**Background**

Installers wire shielded data cable into patch panels and wall plates, often hundreds of ends per job in cramped racks. They need a shielded Cat6A keystone jack: an eight-way RJ45 socket that ends one four-pair cable and clips into a standard opening.

**Goals**

- 10 Gbit/s over 100 m, within the Cat6A limits to 500 MHz.
- An unbroken screen from cable braid to plug and metal panel.
- Wired, and rewired, without a punch-down tool, with a hand force of 50 N at most.
- A plug enters with 30 N at most and withstands a 50 N pull when latched. Each contact presses with at least 1 N and lasts 750 matings.
- Released from the panel by one finger, with 20 N at most.

**Constraints**

- Volume: 500,000 a year.
- Port to IEC 60603-7-51: 11.9 x 6.8 mm at the plug stops, latch slots 6.3 and 4.06 mm wide, contact pitch 1.02 mm.
- Panel: hole 14.7 x 19.3 mm in 1.6 mm sheet, whose front lies 8.2 mm behind the jack's face. Face 14.5 x 16 mm, within 0.2 mm. Jacks sit at 18 mm pitch.
- At most 45 mm deep, 26 mm high and 30 g.
- Cable 5.5 to 8.5 mm; wires 23 to 26 AWG, 1.05 to 1.5 mm over the insulation.
- Power over Ethernet to 90 W at 57 V, up to 0.48 A per wire.
- 1,000 V between wires and screen.
- Dry indoor use, -10 to 60 °C; plastics to UL 94 V-0.
- Factory cost: 2.50 euro at most, packed.
- The maker is a connector plant with moulding, overmoulding, stamping, deep drawing, turning, milling, die casting, reel and barrel plating, laser and ultrasonic welding, soldering and automatic assembly. It buys circuit boards, wound springs, extrusions, screws and cable accessories.

# The design

**What the brief loads**

Three forces shape the jack. A latched plug pulls with 50 N. The panel catch must bend under one finger. The largest load is the wiring: a 23 AWG wire needs about 25 N to enter an insulation-cutting slot, so eight need 200 N, while the hand may give only 50 N. The jack therefore needs leverage.

The 18 mm pitch leaves room for a body 17 mm wide. The port occupies the first 11 mm behind the face. Connections, wire fan-out and cable support share the rest of the 45 mm.

**Two shells as levers**

Pushing a wire holder home by thumb takes the full 200 N. One hinged cover, pressed 10 mm from its hinge and bearing on the holder 3.5 mm from it, needs 200 x 3.5 / 10 = 70 N, which is still too much. Two opposed shells share the load: 100 x 3.5 / 10 = 35 N each, and I estimate 40 to 45 N with friction. The shells also complete the screen, so the lever costs no extra piece.

The hinges lie 20.9 mm behind the face and 9.35 mm above and below the axis. Ribs in the shells roll on the crowned back of a wire cap and drive it forward 2.2 mm. Both shells swing out to 124 degrees, clear of the cap.

**A cast screen within 30 g**

Folded sheet would be lighter, but the hinges, press ribs, plug shoulders and cable saddle would need extra pieces or welds, each costing assembly time. Die casting forms them in the housing and two shells. Aluminium would save weight, but the 30 g limit doesn't require it, and zinc suits fast hot-chamber casting and can be upset cold. About 3.2 cm³ of zinc at 6.7 g/cm³ is 21 g; the other pieces bring the jack to about 26 g.

The housing uses ductile zinc, because its hinge seats are closed by upsetting. This saves four hinge pins. The shells use a stronger grade, with 1.0 mm general walls. All three are nickel plated.

The plug's latch catches behind two shoulders 2.4 mm thick. At 25 N each, over about 2.4 x 1.2 mm, the shear is under 10 MPa.

**Holding the shells shut**

Two legs on the upper shell hook 0.46 mm under ridges on the lower one. They are 0.7 mm thick and flex over 16 mm, because reliefs free the shell's sides above the seam. The stress is about 1.5 x 85,000 x 0.7 x 0.46 / 16² = 160 MPa; I estimate 200 MPa with the taper. Flexing only below the seam, over 8.5 mm, would give about 570 MPa and break them. Thumbnails under the hooks open the jack again.

**The panel catch can't be zinc**

A fixed lug on the housing takes the hole's lower edge, and a sprung barb takes the upper one. The barb must drop 1.35 mm, 11.8 mm from its root. Even a 0.7 mm zinc arm would see 1.5 x 85,000 x 0.7 x 1.35 / 11.8² = 870 MPa. I make the latch a separate polycarbonate moulding with a 1.3 mm arm: strain 1.9%, force about 10 N. It stands 19.6 mm high in the 19.3 mm hole, so it keeps pressing the housing onto the metal panel.

**Crosstalk and the circuit board**

Stamped leads running from plug to wire would save a board, but they need eight different shapes and fix the crosstalk correction in tool steel. A four-layer FR4 board carries small plate capacitors that can be trimmed in the artwork. Standing across the plug axis, it takes only 1.6 mm of depth.

The spring contacts need just two shapes, four of each. Their runs lie at two heights and jog one pitch in opposite directions, so 2 crosses 3, 4 crosses 5 and 6 crosses 7, with 0.5 mm between the strips. They are 0.4 mm phosphor bronze. Nickel lies underneath, and the gold is kept to the plug's wiping area for cost. At the 0.48 mm neck, 0.48 A gives 2.5 A/mm².

A glass-filled PBT carrier locates the contacts and withstands soldering. Its comb keeps their tips at pitch.

**Wire to blade**

Eight tinned bronze blades press into the board's plated holes, which avoids a second soldering. Each has a 0.32 mm slot for copper of about 0.4 to 0.57 mm. The cap guides every wire in keyhole notches on both sides of its blade, with 0.2 mm of room at each face.

A polycarbonate terminal block surrounds the blades, guides the cap and holds the board on its step in the housing. The cap clicks in 2.2 mm short of home, so the installer can let go before closing the shells. Two unequal guides stop a reversed cap 0.6 mm short, and the shells then can't shut.

**Keeping the screen continuous**

The hinges need play, so they can't be trusted as electrical joints. Two forked springs of 0.2 mm stainless strip sit on the block, press the housing's bore and touch both shells. A U-shaped ground spring in the port touches the plug's metal sides.

The cable entry is 9 mm wide. Only the lower shell has a saddle: with nothing opposite it, one tie can draw the braid of any cable from 5.5 to 8.5 mm onto its two ribs.

**Processes at 500,000 a year**

- The zinc pieces are die cast with 0.6 degrees of general draft. Slides form the side windows and the shell hooks.
- The four plastic pieces are injection moulded. Their main openings follow the pull. Two slides form the cap's wire notches, and two more its catches and the notches for prying.
- Contacts, blades and springs come from progressive dies.
- The circuit board and cable tie are bought.

**Assembly**

1. Push the ground spring into the plated housing and slide in the panel latch.
2. Press the contacts into the carrier, fit the board and solder its bare rear face.
3. Press in the blades, then add the terminal block and screen springs.
4. Snap this insert into the housing, which also locks in the latch.
5. Click in the cap, lay in the lower shell and then the upper, and upset the four hinge seats.
6. Test continuity, insulation and crosstalk, then pack with the tie.

**Check against the brief**

The model that follows still lacks two changes asked for below, the final trim of the board's plates and closer lips in the cap's wire notches. They hold up the release.

- **Size:** met. 17.2 mm wide over the upper shell's legs at 18 mm pitch, 39.1 mm deep over the saddle and 23.5 mm high over the barb.
- **Mass:** 26 g estimated, to be weighed.
- **Port and panel:** met. The port is 11.9 x 6.8 mm at the stops, with the given slots and pitch. The face is 14.5 x 16.1 mm, and the panel gap of 2.0 mm takes the 1.6 mm sheet.
- **Cat6A and 10 Gbit/s:** missed on my estimate: 36 dB of near-end crosstalk loss at 500 MHz against the 37 of ISO/IEC 11801, which goes with the port's standard; TIA's limit is 34. The plates' final trim must win at least 1 dB, to be proved by test.
- **Screen:** the path is complete, its resistance to be tested. Round a thin cable, a crescent of the entry stays open, up to 9 - 5.5 = 3.5 mm wide; its leakage up to 500 MHz must be worked out before release.
- **Wiring squeeze:** 40 to 45 N estimated, to be tested.
- **Rewiring:** met by calculation, without a punch-down tool. Eight wires at up to 12 N make 96 N, so a straight pull by hand would miss the limit by 46 N. The cap therefore has a notch at each end, 0.6 mm high under a lip, for prying it off the terminal block with a small screwdriver. The blade reaches 4 mm inside the edge that it turns on; with the hand 16 mm outside, the leverage is 4, and that takes 96 / 4 = 24 N. A full cap is best rocked out, one end after the other, which is to be tested. A 23 AWG wire leaves some set in its blade.
- **Plug:** the shoulders carry 50 N. Entry under 20 N, contact forces of 1.1 to 1.9 N and 750 matings are to be tested.
- **Panel release:** met by calculation, to be tested. The barb takes about 10 N, but halfway along the arm a finger would need 10 x 2 / (0.5² x 2.5) = 32 N, which is 12 N too much. A raised pad close behind the sheet therefore takes the finger 9 mm from the root, where the force is 10 x 2 / (0.76² x 2.24) = 15 N. At the pad's rear edge it is 18 N.
- **Cable and wires:** the entry fits the range. The notches' lips stand 1.05 mm apart, so they don't grip the thinnest wire, which is as wide, and must be brought closer. Notches and blades are then to be tested at both ends of the range.
- **Power and 1,000 V:** to be tested. The outer contacts clear the cast ledges by 0.7 mm.
- **Environment:** dry use is met, and nothing seals the jack. The temperature range is to be tested.
- **V-0:** met by the four moulded pieces; the bought tie must be ordered to it.
- **Cost:** not costed. Pieces, plating, assembly, testing and packing must still be priced and summed against the 2.50 euro. Pinless hinges, two contact shapes, selective gold and press-fit blades serve it.

Two weak spots remain. The hinge lips bear only about 30 N on an open shell, and the closing legs work near 200 MPa, so neither should be forced. Both stay open: the lips' hold must be checked against the pull of a hand on an open shell, and the legs' stress at a thumbnail's full spread against the zinc's yield. If either falls short, the lips must be upset deeper or the legs' reliefs lengthened.

design.py (build123d, millimetres) builds the pieces and their assembly, and ends with product, the parts list, where each made piece names the folder of its shop programs. Its other words: bodies: what moves as one, the first standing still; joins: how the copies of a body hold; joints: a tree, each at 0 in the pose drawn; after: joints that move first; holds_by: the pair that keeps a setting, or hand, or load; flexible: thin and springy; stops: copies that meet at the end of a range; order: each copy with the way it comes from, and how far; show: about six seconds of the product at work; stands: false if it is held, hung or bolted down; mounted: what a wall, door or bench holds; set: formed after fitting; comes_out: pulls right out; bends: pressed aside as the other moves; limbs: a latch, tab or flap that bends as part of its piece; yearly: how many are made in a year; spec: the ratings, loads, sizes and flows of such a product; turn: leaves its place by turning; tools: tool points with their payload.

FILE: design.py
"""Shielded Cat6A toolless keystone jack. The jack's origin is the middle of its face; y runs toward the cable."""
from math import radians, tan

from build123d import *


DRAFT, PLAY, CATCH_PLAY = 0.6, 0.05, 0.2

# Keystone face: nose, catches, and the shoulders behind the panel
NOSE_W, NOSE_H, NOSE_WALL = 14.5, 16.1, 0.8
PANEL_FRONT, PANEL_BACK = 8.2, 10.2
LUG_W, LUG_H, LUG_L = 8.2, 1.1, 2.5
FIELD_W, FIELD_Z, FIELD_DEEP = 8.8, (3.8, 6.9), 0.15
NOTCH_X, NOTCH_END, NOTCH_Z = 6.1, 2.4, (4.4, 7.2)

# RJ45 jack, IEC 60603-7: 11.9 x 6.8 at the plug stops, where its draft leaves it narrowest
PORT_W, PORT_FLOOR, PORT_ROOF, LEAD_IN = 12.1, -4.25, 2.75, 0.2
KEY_W, KEY_FLOOR, TAB_W, TAB_FLOOR = 6.3, -6.1, 4.06, -7.3
PLUG_CATCH, PLUG_STOP, PLUG_NOSE, PITCH = 2.4, 8.6, 11.0, 1.02  # by the standard
GROOVE_W, GROOVE_Z, GROOVE_H = 13.0, -1.0, 4.2
ROOM_W, ROOM_H, CHANNEL_W, STOP_TOP, LEDGE_GAP, LEDGE_TOP = 13.1, 14.8, 6.6, -1.3, 9.4, 3.5
CORING_X, CORING_Z, CORING_D, CORING_L = 5.2, -6.1, 2.2, 7.0

# Collar, ears and hinges
BODY_W, COLLAR_END, COLLAR_TOP, BORE = 17.0, 22.5, 8.5, 15.0
RAMP_L, LOWER_RAMP, CHEEK_Z, VALLEY_Z, HEEL_Z = 2.0, 13.0, 5.5, 8.2, -10.4
WINDOW_Y, WINDOW_Z, WINDOW_H = (15.6, 18.0), 5.75, 3.1
EAR_Y, EAR_TOP, RAIL_X, RAIL_CREST, RAIL_TOP = 16.5, 10.6, 5.0, 18.0, 11.0
PIVOT_Y, PIVOT_Z, STUB_D, STUB_X, SEAT_D, SEAT_X = 20.9, 9.35, 1.5, 6.25, 1.7, 6.1
LIP_FRONT, LIP_TOP, LIP_GAP, UPSET = 19.0, 10.85, 1.0, 0.4

# Shells
WALL, SHELL_TOP, KNUCKLE_R, KNUCKLE_X, SEAM_REBATE = 1.0, 11.0, 1.05, 8.3, 0.4
SHELL_FRONT, ROOF_FRONT, CREASE_Y, STEP_Y, SHELL_END = 22.6, 23.8, 26.2, 33.3, 35.7
GRIP_W, GRIP_Y, GRIP_L, GRIP_DEEP = 12.6, 27.7, 6.3, 0.25
LEG_FRONT, LEG_KNEE, LEG_TIP = 34.8, -5.5, -9.6
LEG_T, HOOK_X, HOOK_Z, HOOK_LAND, RELIEF_W, RELIEF_H, RELIEF_Y = 0.7, 7.2, -8.5, 0.3, 0.9, 7.5, 30.0
TAIL_W, RIDGE_X, RIDGE_Y, RIDGE_RAMP = 14.0, 7.75, (34.0, 37.2), 1.3
PRESS_GAP, PRESS_T, PRESS_Z = 7.0, 1.4, 4.4
CABLE_D, SADDLE_W, TIE_W, FLANGE, RIB_R = 9.0, 6.5, 2.6, 0.6, 0.3
SHELL_OPEN, LEG_SPREAD = 124, 3.6

# Panel latch
LATCH_W, LATCH_TIP, LATCH_T, LATCH_ROOT, LATCH_TOP, LATCH_PRESS = 9.5, 5.1, 1.3, 20.0, 10.85, 8
ARM_TOP, BARB_TOP, WING_W, WING_T = 11.55, 12.6, 14.4, 1.0  # 19.6 over the arm: a keystone hole of 19.3 keeps it pressed
SCOOP_W, POCKET_W, POCKET_END, POCKET_FLOOR = 6.0, 7.2, 21.8, 10.4
RUNNER_W, RUNNER_H, PEG_W, PEG_L, PAD_L = 11.0, 1.0, 4.0, 1.1, 1.6

# Ground spring
FOIL, FOIL_R = 0.2, 0.8
SPRING_W, FINGER_H, FINGER_TIP, FINGER_R = 12.84, 3.6, 0.4, 0.7
TONGUE_H, TONGUE_TIP, TONGUE_CREST, TONGUE_RISE, TIP_RISE, SLIT, SLIT_FRONT = 1.1, 2.3, 3.4, 0.65, 0.3, 0.3, 1.6
TONGUE_ROOT, SLIT_END, FINGER_END, STRAP_H = 7.4, 7.8, 9.9, 1.4

# Screen springs
LEAF_H, LEAF_GAP, LEAF_FORK = 6.4, 2.0, 20.3
LEAF_PATH = [(7.1, 15.7), (7.42, 16.6), (7.02, 19.2), (7.68, 24.8), (6.85, 26.5)]

# Spring contacts and their carrier
SHIM, BEND_R, STRIP_W, CONTACT_W = 0.4, 0.8, 0.6, 0.48
CONTACT_FRONT, CONTACT_NECK, CONTACT_TIP, CONTACT_ANGLE, JOG_Y = 3.3, 4.6, 10.3, 21, (4.8, 6.6)
LOW_Z, HIGH_Z, TAIL_OUT, HEAD_W, HEAD_L, SHANK_W, BITE = 4.85, 5.75, 0.6, 1.1, 0.5, 0.8, 0.06
COMB_Y, COMB_Z, COMB_MOUTH, COMB_W, COMB_SLOT, COMB_TOOTH = (8.7, 10.7), (0.2, 2.1), 2.5, 11.7, 0.6, 1.0
CARRIER_W, CARRIER_TOP, HOOD_W, HOOD_Z, FOOT_W, FOOT_Z = 12.3, 7.2, 8.6, 6.3, 5.0, -3.0
ANCHOR_Y, ANCHOR_Z, GALLERY_W, CARRIER_ARM_T = 12.6, 3.9, 10.45, 0.9
SNAP_LEAN, SNAP_RAMP, CARRIER_LUG_X, CARRIER_LUG_H = 0.1, 0.9, 6.75, 2.3

# Board and insulation displacement contacts (IDCs)
BOARD_W, BOARD_H, BOARD_T, BOARD_R, BOARD_Y = 14.2, 13.8, 1.6, 1.4, 14.0
CONTACT_HOLE, IDC_HOLE, ROW_X, ROW_Z, ROW_PITCH = 0.8, 1.0, 4.4, -1.05, 2.9
IDC_T, IDC_W, IDC_FOOT_W, IDC_TIP_W, IDC_TIP = 0.4, 2.4, 1.6, 2.0, 22.6
EYE_W, EYE_NECK, EYE_LAND, EYE_L = 1.1, 0.96, 0.3, 1.8  # for the plated press-fit hole of IEC 60352-5
IDC_SLOT, IDC_SLOT_L, IDC_MOUTH, IDC_LEAD = 0.32, 5.3, 1.3, 0.7  # for 23 to 26 AWG

# Terminal block and wire cap
BLOCK_W, BLOCK_H, BLOCK_T, BLOCK_RIB, BLOCK_ARM_T, BLOCK_ARM_H = 14.5, 16.6, 1.05, 1.1, 1.05, 2.9
BLOCK_LUG_X, BLOCK_LUG_H = 7.9, 2.7
SKIRT_X, SKIRT_H, FLOOR_W, FLOOR_Y, FLOOR_Z = (5.6, 6.95), 6.6, 11.5, (18.1, 19.3), (-7.15, 5.4)
GUIDE_Y, GUIDE_Z, GUIDES = 19.7, (6.3, 7.4), ((1, 5.2), (-1, 3.6))  # unequal widths key the cap
CAP_W, CAP_H, CAP_ROOF, CAP_END, CAP_PLAY, CAP_LIFT = 11.8, 14.3, 23.0, 25.0, 0.1, 2.2
CROWN_R, CROWN_ANGLE, CROWN_Z, CAP_EAR, PAIRS_W, PAIRS_H = 5.0, 28, 7.2, 8.6, 5.9, 8.6
WIRE_Y, WIRE_SEAT, WIRE_PINCH, WIRE_MOUTH, BLADE_SLOT = 21.0, 1.5, 1.05, 1.8, 0.8  # for cores of 1.05 to 1.5
CATCH_W, CATCH_T, CATCH_TIP, CATCH_BARB, CATCH_PRESS = 3.0, 1.15, 16.5, 0.4, 4
PRY_GAP = 0.6  # for a screwdriver of 0.4 x 2.5

SLOPE = tan(radians(DRAFT))
SEAM, CEILING = PLAY / 2, SHELL_TOP - WALL
BOARD_BACK = BOARD_Y + BOARD_T
BLOCK_FRONT = COLLAR_END + PLAY
BLOCK_BACK = BLOCK_FRONT + BLOCK_T
WING_END = BLOCK_FRONT + WING_T
CAP_FRONT, CATCH_Z = FLOOR_Y[1] + CAP_PLAY, GUIDE_Z[0] - CAP_PLAY - PLAY
LEG_BACK, TAIL_TOP = SHELL_END + 0.2, -HOOK_Z - 2 * PLAY
JOG = {LOW_Z: -PITCH, HIGH_Z: PITCH}  # so that 2 crosses 3, 4 crosses 5 and 6 crosses 7, against the plug's crosstalk
CONTACTS = [((pin - 4.5) * PITCH, LOW_Z if pin % 2 else HIGH_Z) for pin in range(1, 9)]
TAILS = [(x + JOG[z], z) for x, z in CONTACTS]
WAYS = [ROW_Z + (1.5 - k) * ROW_PITCH for k in range(4)]
IDCS = [(x, z) for x in (-ROW_X, ROW_X) for z in WAYS]
FINGER_X, STRAP_Y, HEEL_Y = (SPRING_W - FOIL) / 2, PLUG_NOSE + FOIL / 2, PLUG_NOSE + FOIL + 2 * PLAY
SPRING_PATH = [(-FINGER_X, FINGER_TIP), (-FINGER_X, STRAP_Y), (FINGER_X, STRAP_Y), (FINGER_X, FINGER_TIP)]
TONGUE_PATH = [(FINGER_X, FINGER_END), (FINGER_X, TONGUE_ROOT), (FINGER_X - TONGUE_RISE, TONGUE_CREST), (FINGER_X - TIP_RISE, TONGUE_TIP)]


def forward(y):
    """The plane across the jack at y, to extrude toward the face."""
    return Plane.XZ.offset(-y)


def rearward(y):
    """The plane across the jack at y, to extrude toward the cable."""
    return Plane((0, y, 0), x_dir=(-1, 0, 0), z_dir=(0, 1, 0))


def span(u0, u1, v0, v1, radius=0):
    """A rectangle between limits, in the open sketch."""
    size = abs(u1 - u0), abs(v1 - v0)
    with Locations(((u0 + u1) / 2, (v0 + v1) / 2)):
        return RectangleRounded(*size, radius) if radius else Rectangle(*size)


def band(width, v0, v1, radius=0):
    """The same, on the middle line."""
    return span(-width / 2, width / 2, v0, v1, radius)


def outline(*corners):
    """A face through corners (u, v) or (u, v, radius)."""
    with BuildSketch() as face:
        with BuildLine():
            Polyline([c[:2] for c in corners], close=True)
        make_face()
        for u, v, radius in (c for c in corners if len(c) == 3):
            fillet(face.vertices().sort_by_distance((u, v, 0))[0], radius)
    return face.sketch


def bent(path, thickness, radius):
    """The edge view of spring strip that is bent along a middle line."""
    with BuildSketch() as face:
        with BuildLine():
            FilletPolyline(path, radius=radius + thickness / 2)
        trace(line_width=thickness)
    return face.sketch


def port_room():
    """The housing's hollow that opens to the face."""
    with BuildPart() as room:
        with BuildSketch(rearward(0)):
            band(PORT_W, PORT_FLOOR, PORT_ROOF)
        extrude(amount=PLUG_STOP, taper=DRAFT)
        with BuildSketch(rearward(0)):  # grooves for the ground spring
            band(GROOVE_W, GROOVE_Z - GROOVE_H / 2, GROOVE_Z + GROOVE_H / 2)
        extrude(amount=PLUG_STOP, taper=DRAFT)
        with BuildSketch(rearward(0)):  # slots for the plug's latch, which catches behind their step
            band(KEY_W, KEY_FLOOR, 0)
            band(TAB_W, TAB_FLOOR, 0)
        extrude(amount=PLUG_CATCH)
        with BuildSketch(rearward(0)):
            band(PORT_W + 2 * LEAD_IN, PORT_FLOOR - LEAD_IN, PORT_ROOF + LEAD_IN)
        extrude(amount=1.5 * LEAD_IN, taper=45)
        with BuildSketch(rearward(0)):  # label field
            band(FIELD_W, *FIELD_Z)
        extrude(amount=FIELD_DEEP)
    return room.part


def insert_room():
    """The housing's hollow that opens to the rear."""
    bottom, top = -ROOM_H / 2, ROOM_H / 2
    with BuildPart() as room:
        with BuildSketch(forward(COLLAR_END)):
            RectangleRounded(BORE, BORE, 0.4)
        extrude(amount=COLLAR_END - BOARD_BACK, taper=DRAFT)
        with BuildSketch(forward(BOARD_BACK)):  # the board's step
            RectangleRounded(BOARD_W + 4 * PLAY, BOARD_H + 4 * PLAY, BOARD_R)
        extrude(amount=BOARD_T, taper=DRAFT)
        for width, z0, z1, end in (
            (ROOM_W, bottom, top, PLUG_NOSE),  # behind the plug
            (ROOM_W, LEDGE_TOP - 0.15, top, NOSE_WALL),  # the carrier, on two ledges that guide the plug
            (LEDGE_GAP, PORT_ROOF - 1, top, NOSE_WALL),  # the contacts
            (CHANNEL_W, bottom, 0, PLUG_CATCH),  # the plug's latch
        ):
            with BuildSketch(forward(BOARD_BACK)):
                band(width, z0, z1, 0.45)
            extrude(amount=BOARD_BACK - end, taper=DRAFT)
        with BuildSketch(forward(PLUG_NOSE)):  # round the two plug stops
            band(COMB_W + 4 * PLAY, STOP_TOP, LEDGE_TOP + 0.5)
            for hand in (-1, 1):
                span(hand * (FINGER_X - FOIL_R), hand * (SPRING_W + PLAY) / 2, GROOVE_Z - GROOVE_H / 2, GROOVE_Z + GROOVE_H / 2)
        extrude(amount=PLUG_NOSE - PLUG_STOP, taper=DRAFT)
        with BuildSketch(forward(PLUG_NOSE)):
            with Locations((-CORING_X, CORING_Z), (CORING_X, CORING_Z)):
                Circle(CORING_D / 2)
        extrude(amount=CORING_L, taper=2)
        with BuildSketch(forward(COLLAR_END)):  # grooves for the panel latch's runners
            band(RUNNER_W + 4 * PLAY, COLLAR_TOP, COLLAR_TOP + RUNNER_H + PLAY)
        extrude(amount=COLLAR_END - LATCH_ROOT + 4 * PLAY)
        with BuildSketch(forward(COLLAR_END)):  # notch for its peg
            band(PEG_W + 4 * PLAY, top, COLLAR_TOP)
        extrude(amount=PEG_L + 2 * PLAY)
    return room.part


def ear(front_top, staked):
    """A rail with its hinge seat, cast open; a flat punch upsets both sides of the seat into short, thick lips over the stub."""
    half, top = (LIP_GAP / 2, LIP_TOP) if staked else (SEAT_D / 2, LIP_TOP + UPSET)
    base = [(EAR_Y, BORE / 2), (COLLAR_END, BORE / 2)]
    with BuildPart() as rail:
        with BuildSketch(Plane.YZ.offset(RAIL_X)):
            add(outline(*base, (COLLAR_END, RAIL_TOP, 0.3), (RAIL_CREST, RAIL_TOP), (EAR_Y, front_top - 0.4)))
        extrude(amount=SEAT_X - RAIL_X)
        with BuildSketch(Plane.YZ.offset(SEAT_X)):
            add(outline(*base, (COLLAR_END, top, 0.3), (PIVOT_Y + half, top, 0.25), (PIVOT_Y + half, PIVOT_Z), (PIVOT_Y - half, PIVOT_Z), (PIVOT_Y - half, top, 0.25),
                        (LIP_FRONT + 0.25, top, 0.3), (LIP_FRONT, EAR_TOP), (RAIL_CREST, EAR_TOP), (EAR_Y, front_top)))
            with Locations((PIVOT_Y, PIVOT_Z)):
                Circle(SEAT_D / 2, mode=Mode.SUBTRACT)
        extrude(amount=NOSE_W / 2 - SEAT_X)
    return rail.part


def make_housing(staked=True):
    top = NOSE_H / 2
    with BuildPart() as housing:
        with BuildSketch(Plane.YZ):  # nose and collar
            add(outline((0, -top), (LOWER_RAMP, -top), (LOWER_RAMP + RAMP_L, -COLLAR_TOP), (COLLAR_END, -COLLAR_TOP),
                        (COLLAR_END, COLLAR_TOP), (PANEL_BACK + RAMP_L, COLLAR_TOP), (PANEL_BACK, top), (0, top)))
        extrude(amount=NOSE_W / 2, both=True)
        fillet([e for e in housing.edges() if abs(e.center().X) > 1 and abs(e.center().Z) > 1], 0.4)
        fillet(housing.faces().sort_by(Axis.Y)[0].edges(), 0.2)
        with BuildPart(mode=Mode.PRIVATE) as side:
            with BuildSketch(Plane.YZ.offset(SEAT_X)):  # cheek, with a valley for each knuckle
                add(outline((PANEL_BACK, -CHEEK_Z, 0.4), (EAR_Y + 0.5, HEEL_Z, 2), (RAIL_CREST + 0.2, HEEL_Z, 0.6), (PIVOT_Y - 1.3, -VALLEY_Z, 0.8),
                            (COLLAR_END, -VALLEY_Z), (COLLAR_END, VALLEY_Z), (PIVOT_Y - 0.7, VALLEY_Z, 0.6), (EAR_Y + 0.8, EAR_TOP, 0.4),
                            (EAR_Y, EAR_TOP), (EAR_Y, COLLAR_TOP), (PANEL_BACK, CHEEK_Z, 0.4)))
            extrude(amount=BODY_W / 2 - SEAT_X)
            fillet(side.faces().sort_by(Axis.X)[-1].edges(), 0.2)
            add([ear(EAR_TOP, staked), ear(EAR_TOP - 0.7, staked).mirror(Plane.XY)])
        add([side.part, side.part.mirror(Plane.YZ)])
        with BuildSketch(Plane.YZ):  # fixed panel lug
            add(outline((PANEL_FRONT - LUG_L, -top), (PANEL_FRONT - 0.4, -top - LUG_H), (PANEL_FRONT, -top - LUG_H), (PANEL_FRONT, -top)))
        extrude(amount=LUG_W / 2, both=True)
        with BuildSketch(Plane.YZ):  # lip that closes the screen in front of the lower shell
            add(outline((PIVOT_Y + SEAT_D / 2, -COLLAR_TOP), (WING_END, -COLLAR_TOP), (WING_END, -LATCH_TOP, 0.6), (PIVOT_Y + SEAT_D / 2, -LATCH_TOP)))
        extrude(amount=SEAT_X, both=True)
        add([port_room(), insert_room()], mode=Mode.SUBTRACT)
        with BuildSketch(Plane.YZ):  # windows for the terminal block's lugs
            for z in (-WINDOW_Z, WINDOW_Z):
                span(*WINDOW_Y, z - WINDOW_H / 2, z + WINDOW_H / 2)
        extrude(amount=BODY_W, both=True, mode=Mode.SUBTRACT)
        with BuildSketch(rearward(0)):  # windows for the carrier's lugs
            for hand in (-1, 1):
                span(hand * NOTCH_X, hand * BODY_W, *NOTCH_Z)
        extrude(amount=NOTCH_END, mode=Mode.SUBTRACT)
    return housing.part


def drafted(profile, width, edge=0):
    """A side profile, as wide as given at the seam and narrowing toward the shell's roof."""
    reach = SHELL_TOP + 1
    with BuildPart() as body:
        with BuildSketch(Plane.YZ):
            add(profile)
        extrude(amount=width, both=True)
        with BuildSketch(Plane.XZ):
            Trapezoid(width + 2 * reach * SLOPE, 2 * reach, 90 - DRAFT)
        extrude(amount=-2 * SHELL_END, mode=Mode.INTERSECT)
        if edge:
            flanks = body.faces().sort_by(Axis.X)
            fillet(flanks[0].edges() + flanks[-1].edges(), edge)
    return body.part


def trough(rear_edge, rear_room):
    """What both shells share, roof upward: walls, knuckles with their stubs, and the ribs that press the cap close behind the pivot."""
    nose, chin, brow, press = PIVOT_Y - KNUCKLE_R, PIVOT_Z - KNUCKLE_R, PIVOT_Z + KNUCKLE_R, CAP_END + PLAY / 2
    side = outline((SHELL_FRONT + chin * SLOPE, SEAM), *rear_edge, (CREASE_Y, SHELL_TOP), (nose, brow - 0.1, 0.95), (nose, chin, 1.0), (SHELL_FRONT, chin))
    room = outline((0, -SHELL_TOP), *rear_room, (ROOF_FRONT, CEILING), (ROOF_FRONT, SHELL_TOP + 1), (0, SHELL_TOP + 1))
    rib = outline((press + 0.02, PRESS_Z, 0.4), (press + PRESS_T, PRESS_Z, 0.4), (press + PRESS_T + 0.1, CEILING), (press - 0.04, CEILING))
    with BuildPart() as shell:
        add(drafted(side, BODY_W, edge=0.3))
        add(drafted(room, BODY_W - 2 * WALL), mode=Mode.SUBTRACT)
        add(drafted(rib, BODY_W - WALL) - drafted(room, PRESS_GAP))
        roots = shell.edges(Select.NEW).filter_by(lambda edge: edge.length > (CEILING - PRESS_Z) / 2)
        fillet(roots, 0.3)
        for hand in (-1, 1):
            with BuildSketch(Plane.YZ.offset(hand * STUB_X)):
                with Locations((PIVOT_Y, PIVOT_Z)):
                    Circle(STUB_D / 2)
            extrude(amount=hand * (BODY_W / 2 - WALL / 2 - STUB_X))
            with BuildSketch(forward(SHELL_FRONT)):  # the knuckle lies a little below the side
                span(hand * KNUCKLE_X, hand * BODY_W, 0, SHELL_TOP)
            extrude(amount=SHELL_FRONT, mode=Mode.SUBTRACT)
    return shell.part


def saddle():
    """A ribbed cradle with nothing opposite it, so that the installer's tie draws the braid of any cable of 5.5 to 8.5 onto its ribs."""
    bore, back, tie_end = CABLE_D / 2, CABLE_D / 2 + WALL, LEG_BACK + TIE_W
    with BuildPart() as tongue:
        with BuildSketch():
            span(bore, back, SHELL_END - WALL / 2, tie_end)
            span(bore, back + FLANGE, tie_end, tie_end + FLANGE)
            with Locations((bore, LEG_BACK + TIE_W / 4), (bore, tie_end - TIE_W / 4)):
                Circle(RIB_R)
        revolve(axis=Axis.Y)
        with BuildSketch(Plane.XZ):
            band(SADDLE_W, 0, SHELL_TOP)
        extrude(amount=-2 * SHELL_END, mode=Mode.INTERSECT)
    return tongue.part


def between_legs(bottom):
    """The room that leaves the upper shell's legs thin enough to spring; reliefs thin the sides above them and free these from the rear wall."""
    leg, wall = BODY_W / 2 - LEG_T, BODY_W / 2 - WALL - RELIEF_W
    with BuildPart() as room:
        add(drafted(outline((STEP_Y, bottom), (2 * SHELL_END, bottom), (2 * SHELL_END, SEAM), (STEP_Y, SEAM)), 2 * leg))
        with BuildSketch(rearward(RELIEF_Y)):
            add(outline((wall, 0), (leg, 0), (leg - RELIEF_H * SLOPE, RELIEF_H, 0.4), (wall, RELIEF_H, 0.4)))
            mirror(about=Plane.YZ)
        extrude(amount=2 * SHELL_END - RELIEF_Y)
    return room.part

def make_upper_shell():
    inner, leg = SHELL_END - WALL, BODY_W / 2 - LEG_T / 2
    edge = [(STEP_Y + 0.1, SEAM), (LEG_FRONT - 0.2, LEG_KNEE, 10), (LEG_FRONT, LEG_TIP, 0.4), (LEG_BACK, LEG_TIP, 0.5), (SHELL_END - 0.2, SHELL_TOP, 0.7)]
    room = [(SHELL_END + 1, -SHELL_TOP), (SHELL_END + 1, SEAM), (inner, SEAM), (inner - 0.2, CEILING, 0.4)]
    with BuildPart() as shell:
        add(trough(edge, room))
        add(between_legs(-SHELL_TOP), mode=Mode.SUBTRACT)
        with BuildSketch(rearward(SHELL_END - WALL / 2)):  # rim of the cable entry
            Circle(CABLE_D / 2 + WALL)
            split(bisect_by=Plane.XZ.offset(-SEAM), keep=Keep.BOTTOM)
        extrude(amount=LEG_BACK - SHELL_END + WALL / 2)
        with BuildSketch(rearward(STEP_Y)):
            Circle(CABLE_D / 2)
        extrude(amount=SHELL_END, mode=Mode.SUBTRACT)
        with BuildSketch(forward(STEP_Y + 0.1)):  # rebate along the seam
            for hand in (-1, 1):
                span(hand * (BODY_W / 2 - SEAM_REBATE), hand * BODY_W, 0, SEAM_REBATE)
        extrude(amount=STEP_Y, mode=Mode.SUBTRACT)
        with BuildSketch(rearward(LEG_FRONT)):  # hooks; their ramps stand free under the lower shell's tail, where thumbnails spread them
            add(outline((leg, HOOK_Z), (HOOK_X, HOOK_Z), (HOOK_X, HOOK_Z - HOOK_LAND), (RIDGE_X, LEG_TIP + HOOK_LAND), (leg, LEG_TIP + HOOK_LAND)))
            mirror(about=Plane.YZ)
        extrude(amount=SHELL_END - LEG_FRONT + 0.1)
        with BuildSketch(Plane((0, GRIP_Y, SHELL_TOP - GRIP_DEEP), x_dir=(1, 0, 0), z_dir=(0, -GRIP_DEEP, GRIP_L))):  # finger field, fading out rearward
            band(GRIP_W, 0, GRIP_L + 1, 0.7)
        extrude(amount=1, mode=Mode.SUBTRACT)
    return shell.part


def make_lower_shell():
    """Built roof upward like the upper one; its narrower tail lies between the legs."""
    inner, top, root = STEP_Y - WALL, TAIL_TOP, TAIL_W / 2
    edge = [(STEP_Y, SEAM, 0.5), (STEP_Y - 0.1, COLLAR_TOP), (STEP_Y - 0.5, SHELL_TOP, 0.6)]
    room = [(inner, -SHELL_TOP), (inner - 0.3, CEILING, 0.4)]
    tail = outline((inner + 0.3, SEAM), (SHELL_END, SEAM), (SHELL_END - top * SLOPE, top), (inner + 0.3, top))
    tail_room = outline((inner - 0.5, 0), (SHELL_END - WALL, 0), (SHELL_END - WALL - top * SLOPE, top - WALL, 0.4), (inner - 0.5, top - WALL))
    with BuildPart() as shell:
        add(trough(edge, room))
        add(drafted(tail, TAIL_W))
        with BuildSketch(Plane.XY.offset(SEAM)):  # ridges, under whose ends the hooks snap; ramped in front, behind and at the seam, so either shell may lead
            add(outline((root - WALL, RIDGE_Y[0]), (root - 0.1, RIDGE_Y[0]), (RIDGE_X, LEG_FRONT), (RIDGE_X, RIDGE_Y[1] - RIDGE_RAMP), (root, RIDGE_Y[1]), (root - WALL, RIDGE_Y[1])))
        mirror(extrude(amount=top - SEAM, taper=DRAFT), about=Plane.YZ)
        with BuildSketch(rearward(RIDGE_Y[0])):
            add(outline((root, 0), (RIDGE_X, 0), (RIDGE_X, RIDGE_RAMP)))
            mirror(about=Plane.YZ)
        extrude(amount=RIDGE_Y[1] - RIDGE_Y[0], mode=Mode.SUBTRACT)
        add(drafted(tail_room, TAIL_W - 2 * WALL), mode=Mode.SUBTRACT)
        add(saddle())
        with BuildSketch(forward(SHELL_END)):
            Circle(CABLE_D / 2)
        extrude(amount=SHELL_END - STEP_Y, mode=Mode.SUBTRACT)
    return shell.part


def make_panel_latch():
    under, pocket = ARM_TOP - LATCH_T, POCKET_END - EAR_Y
    arm, root, rim, scoop = LATCH_W / 2, RAIL_X - 2 * PLAY, POCKET_W / 2, ARM_TOP - 0.1
    with BuildPart() as latch:
        with BuildSketch(Plane.YZ):  # barb, arm and root
            add(outline((LATCH_TIP, under, 0.2), (PANEL_FRONT, under), (EAR_Y, LATCH_TOP - LATCH_T), (LATCH_ROOT, POCKET_FLOOR - LATCH_T, 0.3),
                        (LATCH_ROOT, COLLAR_TOP), (BLOCK_FRONT, COLLAR_TOP), (BLOCK_FRONT, LATCH_TOP), (EAR_Y, LATCH_TOP),
                        (PANEL_FRONT, ARM_TOP), (PANEL_FRONT, BARB_TOP, 0.1), (LATCH_TIP, under + 0.5, 0.2)))
        extrude(amount=root, both=True)
        with BuildSketch():
            add(outline((-arm, LATCH_TIP, 0.3), (arm, LATCH_TIP, 0.3), (arm, EAR_Y), (root, RAIL_CREST), (root, WING_END), (-root, WING_END), (-root, RAIL_CREST), (-arm, EAR_Y)))
        extrude(amount=BARB_TOP, mode=Mode.INTERSECT)
        with BuildSketch(Plane.YZ):  # runners
            span(LATCH_ROOT, BLOCK_FRONT, COLLAR_TOP, COLLAR_TOP + RUNNER_H)
        extrude(amount=RUNNER_W / 2, both=True)
        with BuildSketch(Plane.YZ):  # wings, which bear on the rails' ends
            add(outline((BLOCK_FRONT, COLLAR_TOP), (WING_END, COLLAR_TOP), (WING_END, LATCH_TOP, 0.6), (BLOCK_FRONT, LATCH_TOP)))
        extrude(amount=WING_W / 2, both=True)
        with BuildSketch(Plane.YZ):  # peg, shut in by the terminal block
            span(COLLAR_END - PEG_L, COLLAR_END, BORE / 2 + PLAY, COLLAR_TOP)
        extrude(amount=PEG_W / 2, both=True)
        with BuildSketch(Plane.YZ):  # scoop in the barb
            add(outline((LATCH_TIP, scoop), (PANEL_FRONT - 0.9, scoop, 0.3), (PANEL_FRONT - 0.7, BARB_TOP - 0.4, 0.2),
                        (PANEL_BACK, BARB_TOP - 0.4), (PANEL_BACK, BARB_TOP), (LATCH_TIP, BARB_TOP)))
        extrude(amount=SCOOP_W / 2, both=True, mode=Mode.SUBTRACT)
        with BuildSketch(Plane((0, EAR_Y, LATCH_TOP), x_dir=(1, 0, 0), z_dir=(0, LATCH_TOP - POCKET_FLOOR, pocket))):  # pocket in the root
            add(outline((0.2 - arm, 0), (arm - 0.2, 0), (rim, 2, 2), (rim, pocket, 0.3), (-rim, pocket, 0.3), (-rim, 2, 2)))
        extrude(amount=1, mode=Mode.SUBTRACT)
        pad_foot, pad_top, pad_end = ARM_TOP - LATCH_T / 2, BARB_TOP - 0.1, PANEL_BACK + PAD_L
        with BuildSketch(Plane.YZ):  # finger pad close behind the sheet, far enough from the root for an easy press
            add(outline((PANEL_BACK, pad_foot), (PANEL_BACK, pad_top, 0.3), (pad_end, pad_top, 0.5), (pad_end, pad_foot)))
        extrude(amount=arm, both=True)
    return latch.part


def make_ground_spring():
    """A U of strip; the plug's screen presses the tongue in each finger back by 0.2, and the groove's wall stops its tip after 0.3."""
    edge, rear = FINGER_H / 2, PLUG_NOSE + 1
    with BuildPart() as spring:
        with BuildSketch():
            add(bent(SPRING_PATH, FOIL, FOIL_R))
        extrude(amount=edge, both=True)
        with BuildSketch(Plane.YZ):
            add(outline((FINGER_TIP, -edge, FINGER_R), (rear, -edge), (rear, STRAP_H - edge), (FINGER_END, STRAP_H - edge), (FINGER_END, edge), (FINGER_TIP, edge, FINGER_R)))
            with Locations(((SLIT_FRONT + SLIT_END) / 2, 0)):
                Rectangle(SLIT_END - SLIT_FRONT, TONGUE_H + 2 * SLIT, mode=Mode.SUBTRACT)
        extrude(amount=SPRING_W, both=True, mode=Mode.INTERSECT)
        with BuildSketch():
            add(bent(TONGUE_PATH, FOIL, FOIL_R))
            mirror(about=Plane.YZ)
        extrude(amount=TONGUE_H / 2, both=True)
    return spring.part


def make_screen_spring():
    """A forked leaf that rocks on the terminal block: its front crest presses the collar's bore, and each finger one shell's side, by 0.25 with 1.5 N."""
    with BuildPart() as leaf:
        with BuildSketch():
            add(bent(LEAF_PATH, FOIL, FOIL_R))
        extrude(amount=LEAF_H / 2, both=True)
        with BuildSketch(Plane.YZ):
            span(LEAF_FORK, SHELL_END, -LEAF_GAP / 2, LEAF_GAP / 2, 0.3)
        extrude(amount=BODY_W, mode=Mode.SUBTRACT)
    return leaf.part


def contact_path(height):
    """From the tail forward, down, and back to the comb; the plug's blade lifts the slope by 0.7, with about 1.5 N."""
    tip_z = COMB_Z[0] + SHIM / 2
    knee = tip_z + (CONTACT_TIP - CONTACT_FRONT) * tan(radians(CONTACT_ANGLE))
    return [(BOARD_BACK + TAIL_OUT, height), (CONTACT_FRONT, height), (CONTACT_FRONT, knee), (CONTACT_TIP, tip_z)]


def contact_run(height):
    """(y, middle, width) along the straight run: tail, the shank that bites in the carrier, its head, and the jog across the neighbour."""
    x, head = JOG[height], ANCHOR_Y - HEAD_L
    return [(BOARD_BACK + TAIL_OUT, x, CONTACT_W), (BOARD_Y, x, CONTACT_W), (BOARD_Y - 0.3, x, SHANK_W), (ANCHOR_Y, x, SHANK_W), (ANCHOR_Y, x, HEAD_W),
            (head, x, HEAD_W), (head, x, STRIP_W), (JOG_Y[1], x, STRIP_W), (JOG_Y[0], 0, STRIP_W)]


def make_low_contact(height=LOW_Z):
    run = contact_run(height)
    with BuildPart() as contact:
        with BuildSketch(Plane.YZ):
            add(bent([(JOG_Y[0], height), *contact_path(height)[1:]], SHIM, BEND_R))
        extrude(amount=STRIP_W / 2, both=True)
        with BuildSketch(Plane.YZ.offset(CONTACT_W / 2)):  # narrower where it enters the plug
            span(CONTACT_NECK, BOARD_Y, -1, LEDGE_TOP)
        mirror(extrude(amount=STRIP_W, mode=Mode.SUBTRACT), about=Plane.YZ, mode=Mode.SUBTRACT)
        with BuildSketch(Plane.XY.offset(height)):
            add(outline(*[(x + w / 2, y) for y, x, w in run], *[(x - w / 2, y) for y, x, w in reversed(run)]))
        extrude(amount=SHIM / 2, both=True)
    return contact.part


def make_high_contact():
    return make_low_contact(HIGH_Z)


def snap_arms(x, thickness, z0, z1, root, tip, lug_x, lug_z, lug_h, catch):
    """Two arms that lean outward from root to tip, each with a ramped lug whose catch face looks rearward."""
    with BuildPart() as arms:
        for y, out, slim in ((root, x, 0), (tip, x + SNAP_LEAN, (root - tip) * SLOPE)):
            with BuildSketch(forward(y)):
                span(out - thickness, out, z0 + slim, z1 - slim)
        loft(ruled=True)
        with BuildSketch(Plane.XY.offset(lug_z)):
            add(outline((x - 0.3, tip), (x + SNAP_LEAN, tip), (lug_x, tip + SNAP_RAMP, 0.5), (lug_x, catch), (x - 0.3, catch)))
        extrude(amount=lug_h / 2, both=True)
        mirror(about=Plane.YZ)
    return arms.part


def make_contact_carrier():
    front, sole, wall = NOSE_WALL + 3 * PLAY, STOP_TOP + 2 * PLAY, COMB_Y[1] - COMB_Y[0]
    with BuildPart() as carrier:
        with BuildSketch(forward(COMB_Y[1])):  # comb wall
            band(COMB_W, sole, LEDGE_TOP)
            band(CARRIER_W, LEDGE_TOP, CARRIER_TOP)
        extrude(amount=wall)
        with BuildSketch(forward(COMB_Y[0])):  # hood over the contacts
            band(HOOD_W, HOOD_Z, CARRIER_TOP)
        extrude(amount=COMB_Y[0] - front, taper=DRAFT)
        with BuildSketch(rearward(COMB_Y[1])):  # anchor and foot, on which the board lies
            band(CARRIER_W, ANCHOR_Z, CARRIER_TOP)
            band(FOOT_W, sole, COMB_Z[0])
        extrude(amount=BOARD_Y - COMB_Y[1], taper=DRAFT)
        with BuildSketch(rearward(HEEL_Y)):  # heel, which traps the ground spring's strap
            band(FOOT_W - 1, FOOT_Z, sole + 0.2)
        extrude(amount=BOARD_Y - HEEL_Y)
        add(snap_arms(CARRIER_W / 2, CARRIER_ARM_T, LEDGE_TOP, CARRIER_TOP, COMB_Y[0], front, CARRIER_LUG_X, sum(NOTCH_Z) / 2, CARRIER_LUG_H, NOTCH_END - CATCH_PLAY))
        with BuildSketch(rearward(COMB_Y[0])):  # the contacts spring freely from the anchor forward
            band(GALLERY_W, LEDGE_TOP, HOOD_Z)
        extrude(amount=ANCHOR_Y - COMB_Y[0], taper=DRAFT, mode=Mode.SUBTRACT)
        with BuildSketch(*[Plane.YZ.offset(x) for x, _ in CONTACTS]):  # a slot for each contact's tip; its roof slopes clear of the lifted contact
            add(outline(*[(y, COMB_Z[0]) for y in COMB_Y], (COMB_Y[1], COMB_Z[1]), (COMB_Y[0], COMB_MOUTH)))
        extrude(amount=COMB_SLOT / 2, both=True, mode=Mode.SUBTRACT)
        seat = [(BOARD_Y, SHIM / 2), (ANCHOR_Y + 0.2, SHIM / 2), (ANCHOR_Y, SHIM / 2 + 0.1)]
        for x, z in TAILS:  # a tight seat with a lead-in for its shank
            with BuildSketch(Plane.YZ.offset(x)):
                add(outline(*[(y, z + h) for y, h in seat], *[(y, z - h) for y, h in reversed(seat)]))
            extrude(amount=(SHANK_W - BITE) / 2, both=True, mode=Mode.SUBTRACT)
        with BuildSketch(rearward(COMB_Y[0])):  # the comb's teeth stand back from the plug
            band(7 * PITCH + COMB_SLOT, COMB_Z[0], COMB_MOUTH)
        extrude(amount=wall - COMB_TOOTH, mode=Mode.SUBTRACT)
    return carrier.part


def make_circuit_board():
    with BuildPart() as board:
        with BuildSketch():
            RectangleRounded(BOARD_W, BOARD_H, BOARD_R)
            with Locations(TAILS):
                Circle(CONTACT_HOLE / 2, mode=Mode.SUBTRACT)
            with Locations(IDCS):
                Circle(IDC_HOLE / 2, mode=Mode.SUBTRACT)
        extrude(amount=BOARD_T)
    return board.part


def idc_corners():
    """A press-fit tail that swells round its eye, a shoulder at y = 0, and two long, tapered tines whose bevelled mouth cuts the insulation."""
    tip, neck = IDC_TIP - BOARD_BACK, EYE_NECK / 2
    root = tip - IDC_SLOT_L
    half = [(IDC_HOLE / 2 - 0.2, -BOARD_T - TAIL_OUT, 0.2), (neck, -BOARD_T), (EYE_W / 2, -(BOARD_T + EYE_LAND) / 2), (EYE_W / 2, -(BOARD_T - EYE_LAND) / 2), (neck, 0),
            (IDC_FOOT_W / 2, 0), (IDC_W / 2, root / 2), (IDC_W / 2, root), (IDC_TIP_W / 2, tip, 0.15),
            (IDC_MOUTH / 2, tip), (IDC_SLOT / 2, tip - IDC_LEAD), (IDC_SLOT / 2, root, 0.15)]
    return half + [(-x, *rest) for x, *rest in reversed(half)]


def make_idc():
    with BuildPart() as idc:
        with BuildSketch():
            add(outline(*idc_corners()))
            with Locations((0, -BOARD_T / 2)):  # the eye lets the tail spring in its plated hole
                SlotOverall(EYE_L, IDC_SLOT, rotation=90, mode=Mode.SUBTRACT)
        extrude(amount=IDC_T)
    return idc.part


def cap_room():
    """The terminal block's hollow, in which the cap slides between two guides."""
    with BuildPart() as room:
        with BuildSketch(forward(BLOCK_BACK)):
            RectangleRounded(CAP_W + 2 * CAP_PLAY, CAP_H + 2 * CAP_PLAY, 0.3)
            for hand, width in GUIDES:
                with Locations((0, hand * (GUIDE_Z[0] + 1))):
                    Rectangle(width, 2, mode=Mode.SUBTRACT)
        extrude(amount=BLOCK_BACK - FLOOR_Y[1], taper=DRAFT)
    return room.part


def make_terminal_block():
    """A cup inside the collar; its skirts keep the trimmed wire ends from the screen."""
    side, tip, pocket = BLOCK_W / 2, WINDOW_Y[0] + 2 * PLAY, (IDC_T + 4 * PLAY, IDC_W + 2 * PLAY)
    with BuildPart() as block:
        with BuildSketch(rearward(BLOCK_FRONT)):  # frame, notched for the screen springs' fingers
            RectangleRounded(BLOCK_W, BLOCK_H, 0.6)
            with Locations((-side, 0), (side, 0)):
                Rectangle(2 * (side - SKIRT_X[1]), SKIRT_H, mode=Mode.SUBTRACT)
        extrude(amount=BLOCK_T)
        with BuildSketch(rearward(BLOCK_BACK)):  # ribs beside the cap, which lead the pull of eight wires from the skirts to the arms
            for hand in (-1, 1):
                span(hand * (CAP_W / 2 + CAP_PLAY), hand * SKIRT_X[1], -CAP_H / 2, CAP_H / 2)
        extrude(amount=BLOCK_RIB, taper=DRAFT)
        with BuildSketch(forward(BLOCK_FRONT)):  # skirts that hold the board on its step
            for hand in (-1, 1):
                span(hand * SKIRT_X[0], hand * SKIRT_X[1], -SKIRT_H / 2, SKIRT_H / 2)
        extrude(amount=BLOCK_FRONT - BOARD_BACK, taper=DRAFT)
        with BuildSketch(forward(BLOCK_BACK)):  # a rib in each screen spring's fork
            with Locations((0.3 - side, 0), (side - 0.3, 0)):
                Rectangle(0.7, LEAF_GAP - 2 * PLAY)
        extrude(amount=BLOCK_BACK - LEAF_FORK - 2 * PLAY)
        with BuildSketch(forward(BLOCK_FRONT)):  # guides, behind whose ends the cap's catches click
            for hand, width in GUIDES:
                band(width - 2 * CAP_PLAY, hand * CATCH_Z, hand * GUIDE_Z[1])
        extrude(amount=BLOCK_FRONT - GUIDE_Y, taper=DRAFT)
        with BuildSketch(forward(FLOOR_Y[1])):  # floor, notched for the catches
            band(FLOOR_W, *FLOOR_Z, 0.3)
            with Locations((0, -CATCH_Z), (0, CATCH_Z)):
                Rectangle(CATCH_W + 1, 3 * CATCH_T, mode=Mode.SUBTRACT)
        extrude(amount=FLOOR_Y[1] - FLOOR_Y[0])
        for z in (-WINDOW_Z, WINDOW_Z):
            add(snap_arms(side, BLOCK_ARM_T, z - BLOCK_ARM_H / 2, z + BLOCK_ARM_H / 2, BLOCK_FRONT, tip, BLOCK_LUG_X, z, BLOCK_LUG_H, WINDOW_Y[1] - CATCH_PLAY))
        add(cap_room(), mode=Mode.SUBTRACT)
        half = [(pocket[0] / 2, FLOOR_Y[1]), (pocket[0] / 2, FLOOR_Y[0] + 0.6), (pocket[0], FLOOR_Y[0])]
        with BuildSketch(*[Plane.XY.offset(z) for z in WAYS]):  # blade pockets, funnelled where the blades enter
            with Locations((-ROW_X, 0), (ROW_X, 0)):
                add(outline(*half, *[(-x, y) for x, y in reversed(half)]))
        extrude(amount=pocket[1] / 2, both=True, mode=Mode.SUBTRACT)
    return block.part


def wire_ways():
    """Keyhole notches across the cap: their lips keep each wire in, and their crowns push it home on both sides of its blade."""
    half = [(CAP_FRONT, WIRE_MOUTH / 2), (WIRE_Y - WIRE_SEAT / 2, WIRE_PINCH / 2), (WIRE_Y, WIRE_PINCH / 2)]
    with BuildPart() as ways:
        with BuildSketch(Plane.YZ):
            with Locations([(0, z) for z in WAYS]):
                add(outline(*half, *[(y, -z) for y, z in reversed(half)]))
                with Locations((WIRE_Y, 0)):
                    Circle(WIRE_SEAT / 2)
        extrude(amount=CAP_W, both=True)
    return ways.part

def make_wire_cap():
    crown = [(BLOCK_BACK, CAP_EAR), (CAP_END - (CAP_EAR - CROWN_Z) * tan(radians(CROWN_ANGLE)), CAP_EAR), (CAP_END, CROWN_Z, CROWN_R)]
    slot = [(BLADE_SLOT / 2 + 0.2, CAP_FRONT), (BLADE_SLOT / 2, CAP_FRONT + 0.3), (BLADE_SLOT / 2 - PLAY, CAP_ROOF)]
    barb, lean = GUIDE_Y - CAP_LIFT, (CAP_ROOF - CATCH_TIP) * SLOPE
    with BuildPart() as cap:
        with BuildSketch(Plane.YZ):  # back, crowned at both ends, where the shells' ribs roll on it
            add(outline(*crown, *[(y, -z, *r) for y, z, *r in reversed(crown)]))
        extrude(amount=CAP_W / 2, both=True)
        with BuildSketch(forward(BLOCK_BACK)):
            RectangleRounded(CAP_W, CAP_H, 0.3)
        extrude(amount=BLOCK_BACK - CAP_FRONT, taper=DRAFT)
        with BuildSketch(rearward(CAP_FRONT)):  # room for the pairs, between the inner combs
            Rectangle(PAIRS_W, 2 * CAP_H)
        extrude(amount=CAP_ROOF - CAP_FRONT, taper=DRAFT, mode=Mode.SUBTRACT)
        with BuildSketch():  # a slot for each row of blades
            with Locations((-ROW_X, 0), (ROW_X, 0)):
                add(outline(*slot, *[(-x, y) for x, y in reversed(slot)]))
        extrude(amount=CAP_H, both=True, mode=Mode.SUBTRACT)
        with BuildSketch(forward(CAP_END)):  # the four pairs come through the middle, the guides through the ends
            RectangleRounded(PAIRS_W - CAP_PLAY, PAIRS_H, 1.4)
            for hand, width in GUIDES:
                band(width + 3 * CAP_PLAY, hand * CROWN_Z, hand * CAP_H)
        extrude(amount=CAP_END - CAP_ROOF, mode=Mode.SUBTRACT)
        with BuildSketch(forward(BLOCK_BACK + PRY_GAP)):  # a lip over each guide, under which a screwdriver prises the cap off
            for hand, width in GUIDES:
                band(width + 3 * CAP_PLAY, hand * CATCH_Z, hand * CAP_H)
        extrude(amount=BLOCK_BACK + PRY_GAP - CAP_ROOF, mode=Mode.SUBTRACT)
        add(wire_ways(), mode=Mode.SUBTRACT)
        with BuildSketch(Plane.YZ):  # two catches guide the cap and hold it level over the blades, with about 10 N
            add(outline((CAP_ROOF, CATCH_Z - CATCH_T), (CAP_ROOF, CATCH_Z), (barb, CATCH_Z + lean), (barb - CATCH_BARB, CATCH_Z + lean + CATCH_BARB, 0.2),
                        (CATCH_TIP, CATCH_Z), (CATCH_TIP, CATCH_Z - CATCH_T + 2 * lean)))
            mirror(about=Plane.XZ)
        extrude(amount=CATCH_W / 2, both=True)
    return cap.part


if __name__ == "__main__":
    jack = Location((0, 0, SHELL_TOP))
    low, high, idc, leaf = make_low_contact(), make_high_contact(), make_idc(), make_screen_spring()
    assembly = Compound(children=[
        jack * make_housing(),  # Housing-1
        jack * make_upper_shell(),  # Upper shell-1
        jack * Rot(0, 180, 0) * make_lower_shell(),  # Lower shell-1
        jack * make_panel_latch(),  # Panel latch-1
        jack * Pos(0, 0, GROOVE_Z) * make_ground_spring(),  # Ground spring-1
        jack * make_contact_carrier(),  # Contact carrier-1
        *[jack * Pos(x, 0, 0) * low for x, z in CONTACTS if z == LOW_Z],  # Low contact
        *[jack * Pos(x, 0, 0) * high for x, z in CONTACTS if z == HIGH_Z],  # High contact
        jack * Pos(0, BOARD_BACK, 0) * Rot(90, 0, 0) * make_circuit_board(),  # Circuit board-1
        *[jack * Pos(x - IDC_T / 2, BOARD_BACK, z) * Rot(0, 90, 0) * idc for x, z in IDCS],  # IDC
        jack * make_terminal_block(),  # Terminal block-1
        *[jack * Rot(0, turn, 0) * leaf for turn in (0, 180)],  # Screen spring
        jack * make_wire_cap(),  # Wire cap-1
    ])

LOWS, HIGHS = ([f"{kind} contact-{n}" for n in range(1, 5)] for kind in ("Low", "High"))
BLADES = [f"IDC-{n}" for n in range(1, 9)]
FRONT, REAR, UPPER_PIVOT = [0, -1, 0], [0, 1, 0], [0, PIVOT_Y, SHELL_TOP + PIVOT_Z]
LEG_X, FLEX_Y = (BODY_W - LEG_T) / 2, LATCH_ROOT - 0.4
SPREAD = {"left leg": LEG_SPREAD, "right leg": LEG_SPREAD}
UNCATCH = {"lower catch": CATCH_PRESS, "upper catch": CATCH_PRESS}

product = {
    "name": "Shielded Cat6A keystone jack",
    "yearly": 500000,
    # The zinc is ductile ZP3 in the housing and stronger ZP5 in the shells, and the bronze has spring temper
    "pieces": {
        "Housing": {"folder": "housing", "material": "zinc", "finish": "nickel", "set": True},
        "Upper shell": {"folder": "upper_shell", "material": "zinc", "finish": "nickel"},
        "Lower shell": {"folder": "lower_shell", "material": "zinc", "finish": "nickel"},
        "Panel latch": {"folder": "panel_latch", "material": "PC V0", "finish": "white plastic"},
        "Ground spring": {"folder": "ground_spring", "material": "stainless spring steel 301", "finish": "stainless steel", "flexible": True},
        "Contact carrier": {"folder": "contact_carrier", "material": "PBT-GF30 V0", "finish": "white plastic"},
        "Low contact": {"folder": "low_contact", "material": "phosphor bronze", "finish": "gold", "flexible": True},
        "High contact": {"folder": "high_contact", "material": "phosphor bronze", "finish": "gold", "flexible": True},
        "Circuit board": {"folder": "circuit_board", "material": "FR4", "finish": "green plastic"},
        "IDC": {"folder": "idc", "material": "phosphor bronze", "finish": "tin"},
        "Terminal block": {"folder": "terminal_block", "material": "PC V0", "finish": "white plastic"},
        "Screen spring": {"folder": "screen_spring", "material": "stainless spring steel 301", "finish": "stainless steel", "flexible": True},
        "Wire cap": {"folder": "wire_cap", "material": "PC V0", "finish": "white plastic"},
    },
    # The installer's cable and tie, and the cap's colour labels, are left off
    "bodies": {"jack": ["Housing-1"], "upper": ["Upper shell-1"], "lower": ["Lower shell-1"], "cap": ["Wire cap-1"]},
    "joins": [
        *[[copy, "Contact carrier-1", "press"] for copy in LOWS + HIGHS],
        *[[copy, "Circuit board-1", "solder"] for copy in LOWS + HIGHS],
        *[[copy, "Circuit board-1", "press"] for copy in BLADES],
        ["Contact carrier-1", "Housing-1", "snap"],
        ["Terminal block-1", "Housing-1", "snap"],
    ],
    "joints": [
        {"name": "upper", "type": "hinge", "on": "jack", "moves": "upper", "at": UPPER_PIVOT, "axis": [1, 0, 0], "range": [0, SHELL_OPEN],
         "after": SPREAD, "holds_by": "hand"},
        {"name": "lower", "type": "hinge", "on": "jack", "moves": "lower", "at": [0, PIVOT_Y, SHELL_TOP - PIVOT_Z], "axis": [-1, 0, 0], "range": [0, SHELL_OPEN],
         "after": {"upper": 90}, "holds_by": "hand"},
        {"name": "cap", "type": "slide", "on": "jack", "moves": "cap", "at": [0, CAP_END, SHELL_TOP], "axis": REAR, "range": [0, 8],
         "after": {"upper": 90, "lower": 90, **UNCATCH}, "comes_out": True},
    ],
    "stops": [
        {"joint": "upper", "at": 0, "between": ["Upper shell-1", "Lower shell-1"]},
        {"joint": "upper", "at": SHELL_OPEN, "between": ["Upper shell-1", "Housing-1"]},
        {"joint": "lower", "at": SHELL_OPEN, "between": ["Lower shell-1", "Housing-1"]},
        {"joint": "cap", "at": 0, "between": ["Wire cap-1", "Terminal block-1"]},
    ],
    "limbs": [
        {"name": "latch", "of": "Panel latch-1", "box": [[-RAIL_X, 0, COLLAR_TOP], [RAIL_X, FLEX_Y, BARB_TOP + 1]],
         "at": [0, FLEX_Y, SHELL_TOP + POCKET_FLOOR - LATCH_T / 3], "axis": [1, 0, 0], "range": [0, LATCH_PRESS]},
        *[{"name": name, "of": "Upper shell-1", "box": [[hand * LEG_X - 1.5, STEP_Y, LEG_TIP - 1], [hand * LEG_X + 1.5, SHELL_END + 1, 0]],
           "at": [hand * LEG_X, LEG_FRONT, SHELL_TOP], "axis": [0, -hand, 0], "range": [0, LEG_SPREAD]} for name, hand in zip(SPREAD, (-1, 1))],
        *[{"name": name, "of": "Wire cap-1", "box": [[-PAIRS_W / 3, CATCH_TIP - 1, hand * CATCH_Z - 1.5], [PAIRS_W / 3, CAP_ROOF - 0.2, hand * CATCH_Z + 1.5]],
           "at": [0, CAP_ROOF - 0.2, SHELL_TOP + hand * (CATCH_Z - CATCH_T / 2)], "axis": [hand, 0, 0], "range": [0, CATCH_PRESS]} for name, hand in zip(UNCATCH, (-1, 1))],
    ],
    "bends": [[f"Screen spring-{n}", shell] for n in (1, 2) for shell in ("Upper shell-1", "Lower shell-1")],
    "order": [
        {"put": ["Housing-1"]},
        {"put": ["Ground spring-1"], "from": REAR, "travel": 25},
        {"put": ["Panel latch-1"], "from": REAR, "travel": 20},
        {"group": "insert", "steps": [
            {"put": ["Contact carrier-1"]},
            {"put": LOWS, "from": FRONT, "travel": 18},
            {"put": HIGHS, "from": FRONT, "travel": 18},
            {"put": ["Circuit board-1"], "from": REAR, "travel": 5},  # soldered while its rear face is bare
            {"put": BLADES, "from": REAR, "travel": 5},
            {"put": ["Terminal block-1"], "from": REAR, "travel": 10},
            {"put": ["Screen spring-1"], "from": [1, 0, 0], "travel": 5},
            {"put": ["Screen spring-2"], "from": [-1, 0, 0], "travel": 5},
        ]},
        {"put": ["@insert"], "from": REAR, "travel": 28},
        {"put": ["Wire cap-1"], "from": REAR, "travel": 10},
        {"put": ["Lower shell-1"], "from": [0, 0, -1], "travel": 14},
        {"put": ["Upper shell-1"], "turn": {"at": UPPER_PIVOT, "axis": [1, 0, 0], "angle": 15}, "from": [0, 0, 1], "travel": 24},  # then the four seats are staked
    ],
    "show": [
        {"move": SPREAD, "seconds": 0.2},
        {"move": {"upper": 90}, "seconds": 0.7},
        {"move": {"lower": 90, **UNCATCH}, "seconds": 0.6},
        {"move": {"cap": 8}, "seconds": 0.6},
        {"move": {"cap": CAP_LIFT}, "seconds": 0.6},
        {"move": {"upper": 36, "lower": 36, **dict.fromkeys(UNCATCH, 0)}, "seconds": 0.7},
        *[{"move": {"upper": angle, "lower": angle, "cap": lift}, "seconds": 0.6, "steady": True} for angle, lift in ((25, 1.5), (0, 0))],
        {"move": dict.fromkeys(SPREAD, 0), "seconds": 0.2},
        {"move": {"latch": LATCH_PRESS}, "seconds": 0.6},
        {"move": {"latch": 0}, "seconds": 0.5},
    ],
    "stands": False,
    "mounted": ["Housing-1"],
    # Passive: it passes 90 W of Power over Ethernet at 0.48 A a wire, and "watts" is its own loss
    "spec": {
        "size": [17, 38, 22],
        "grams": 26,
        "volts": 57,
        "watts": 0.1,
        "amps": {"Low contact-1": 0.48, "High contact-1": 0.48, "IDC-1": 0.48},
        "mates": [["Housing-1", "RJ45 jack"], ["Housing-1", "keystone jack"]],
        "swap": {"pull": REAR, "grip": "Upper shell-1", "release": "latch", "tools": False},  # it is first tilted off its fixed lug
        "loads": [
            {"on": "Housing-1", "newtons": 50, "way": FRONT, "at": [KEY_W / 2 - 0.5, PLUG_CATCH, SHELL_TOP + KEY_FLOOR - 0.5]},  # a pull on the latched plug
            {"on": "IDC-1", "newtons": 25, "way": FRONT},  # a 23 AWG wire going in
        ],
    },
}
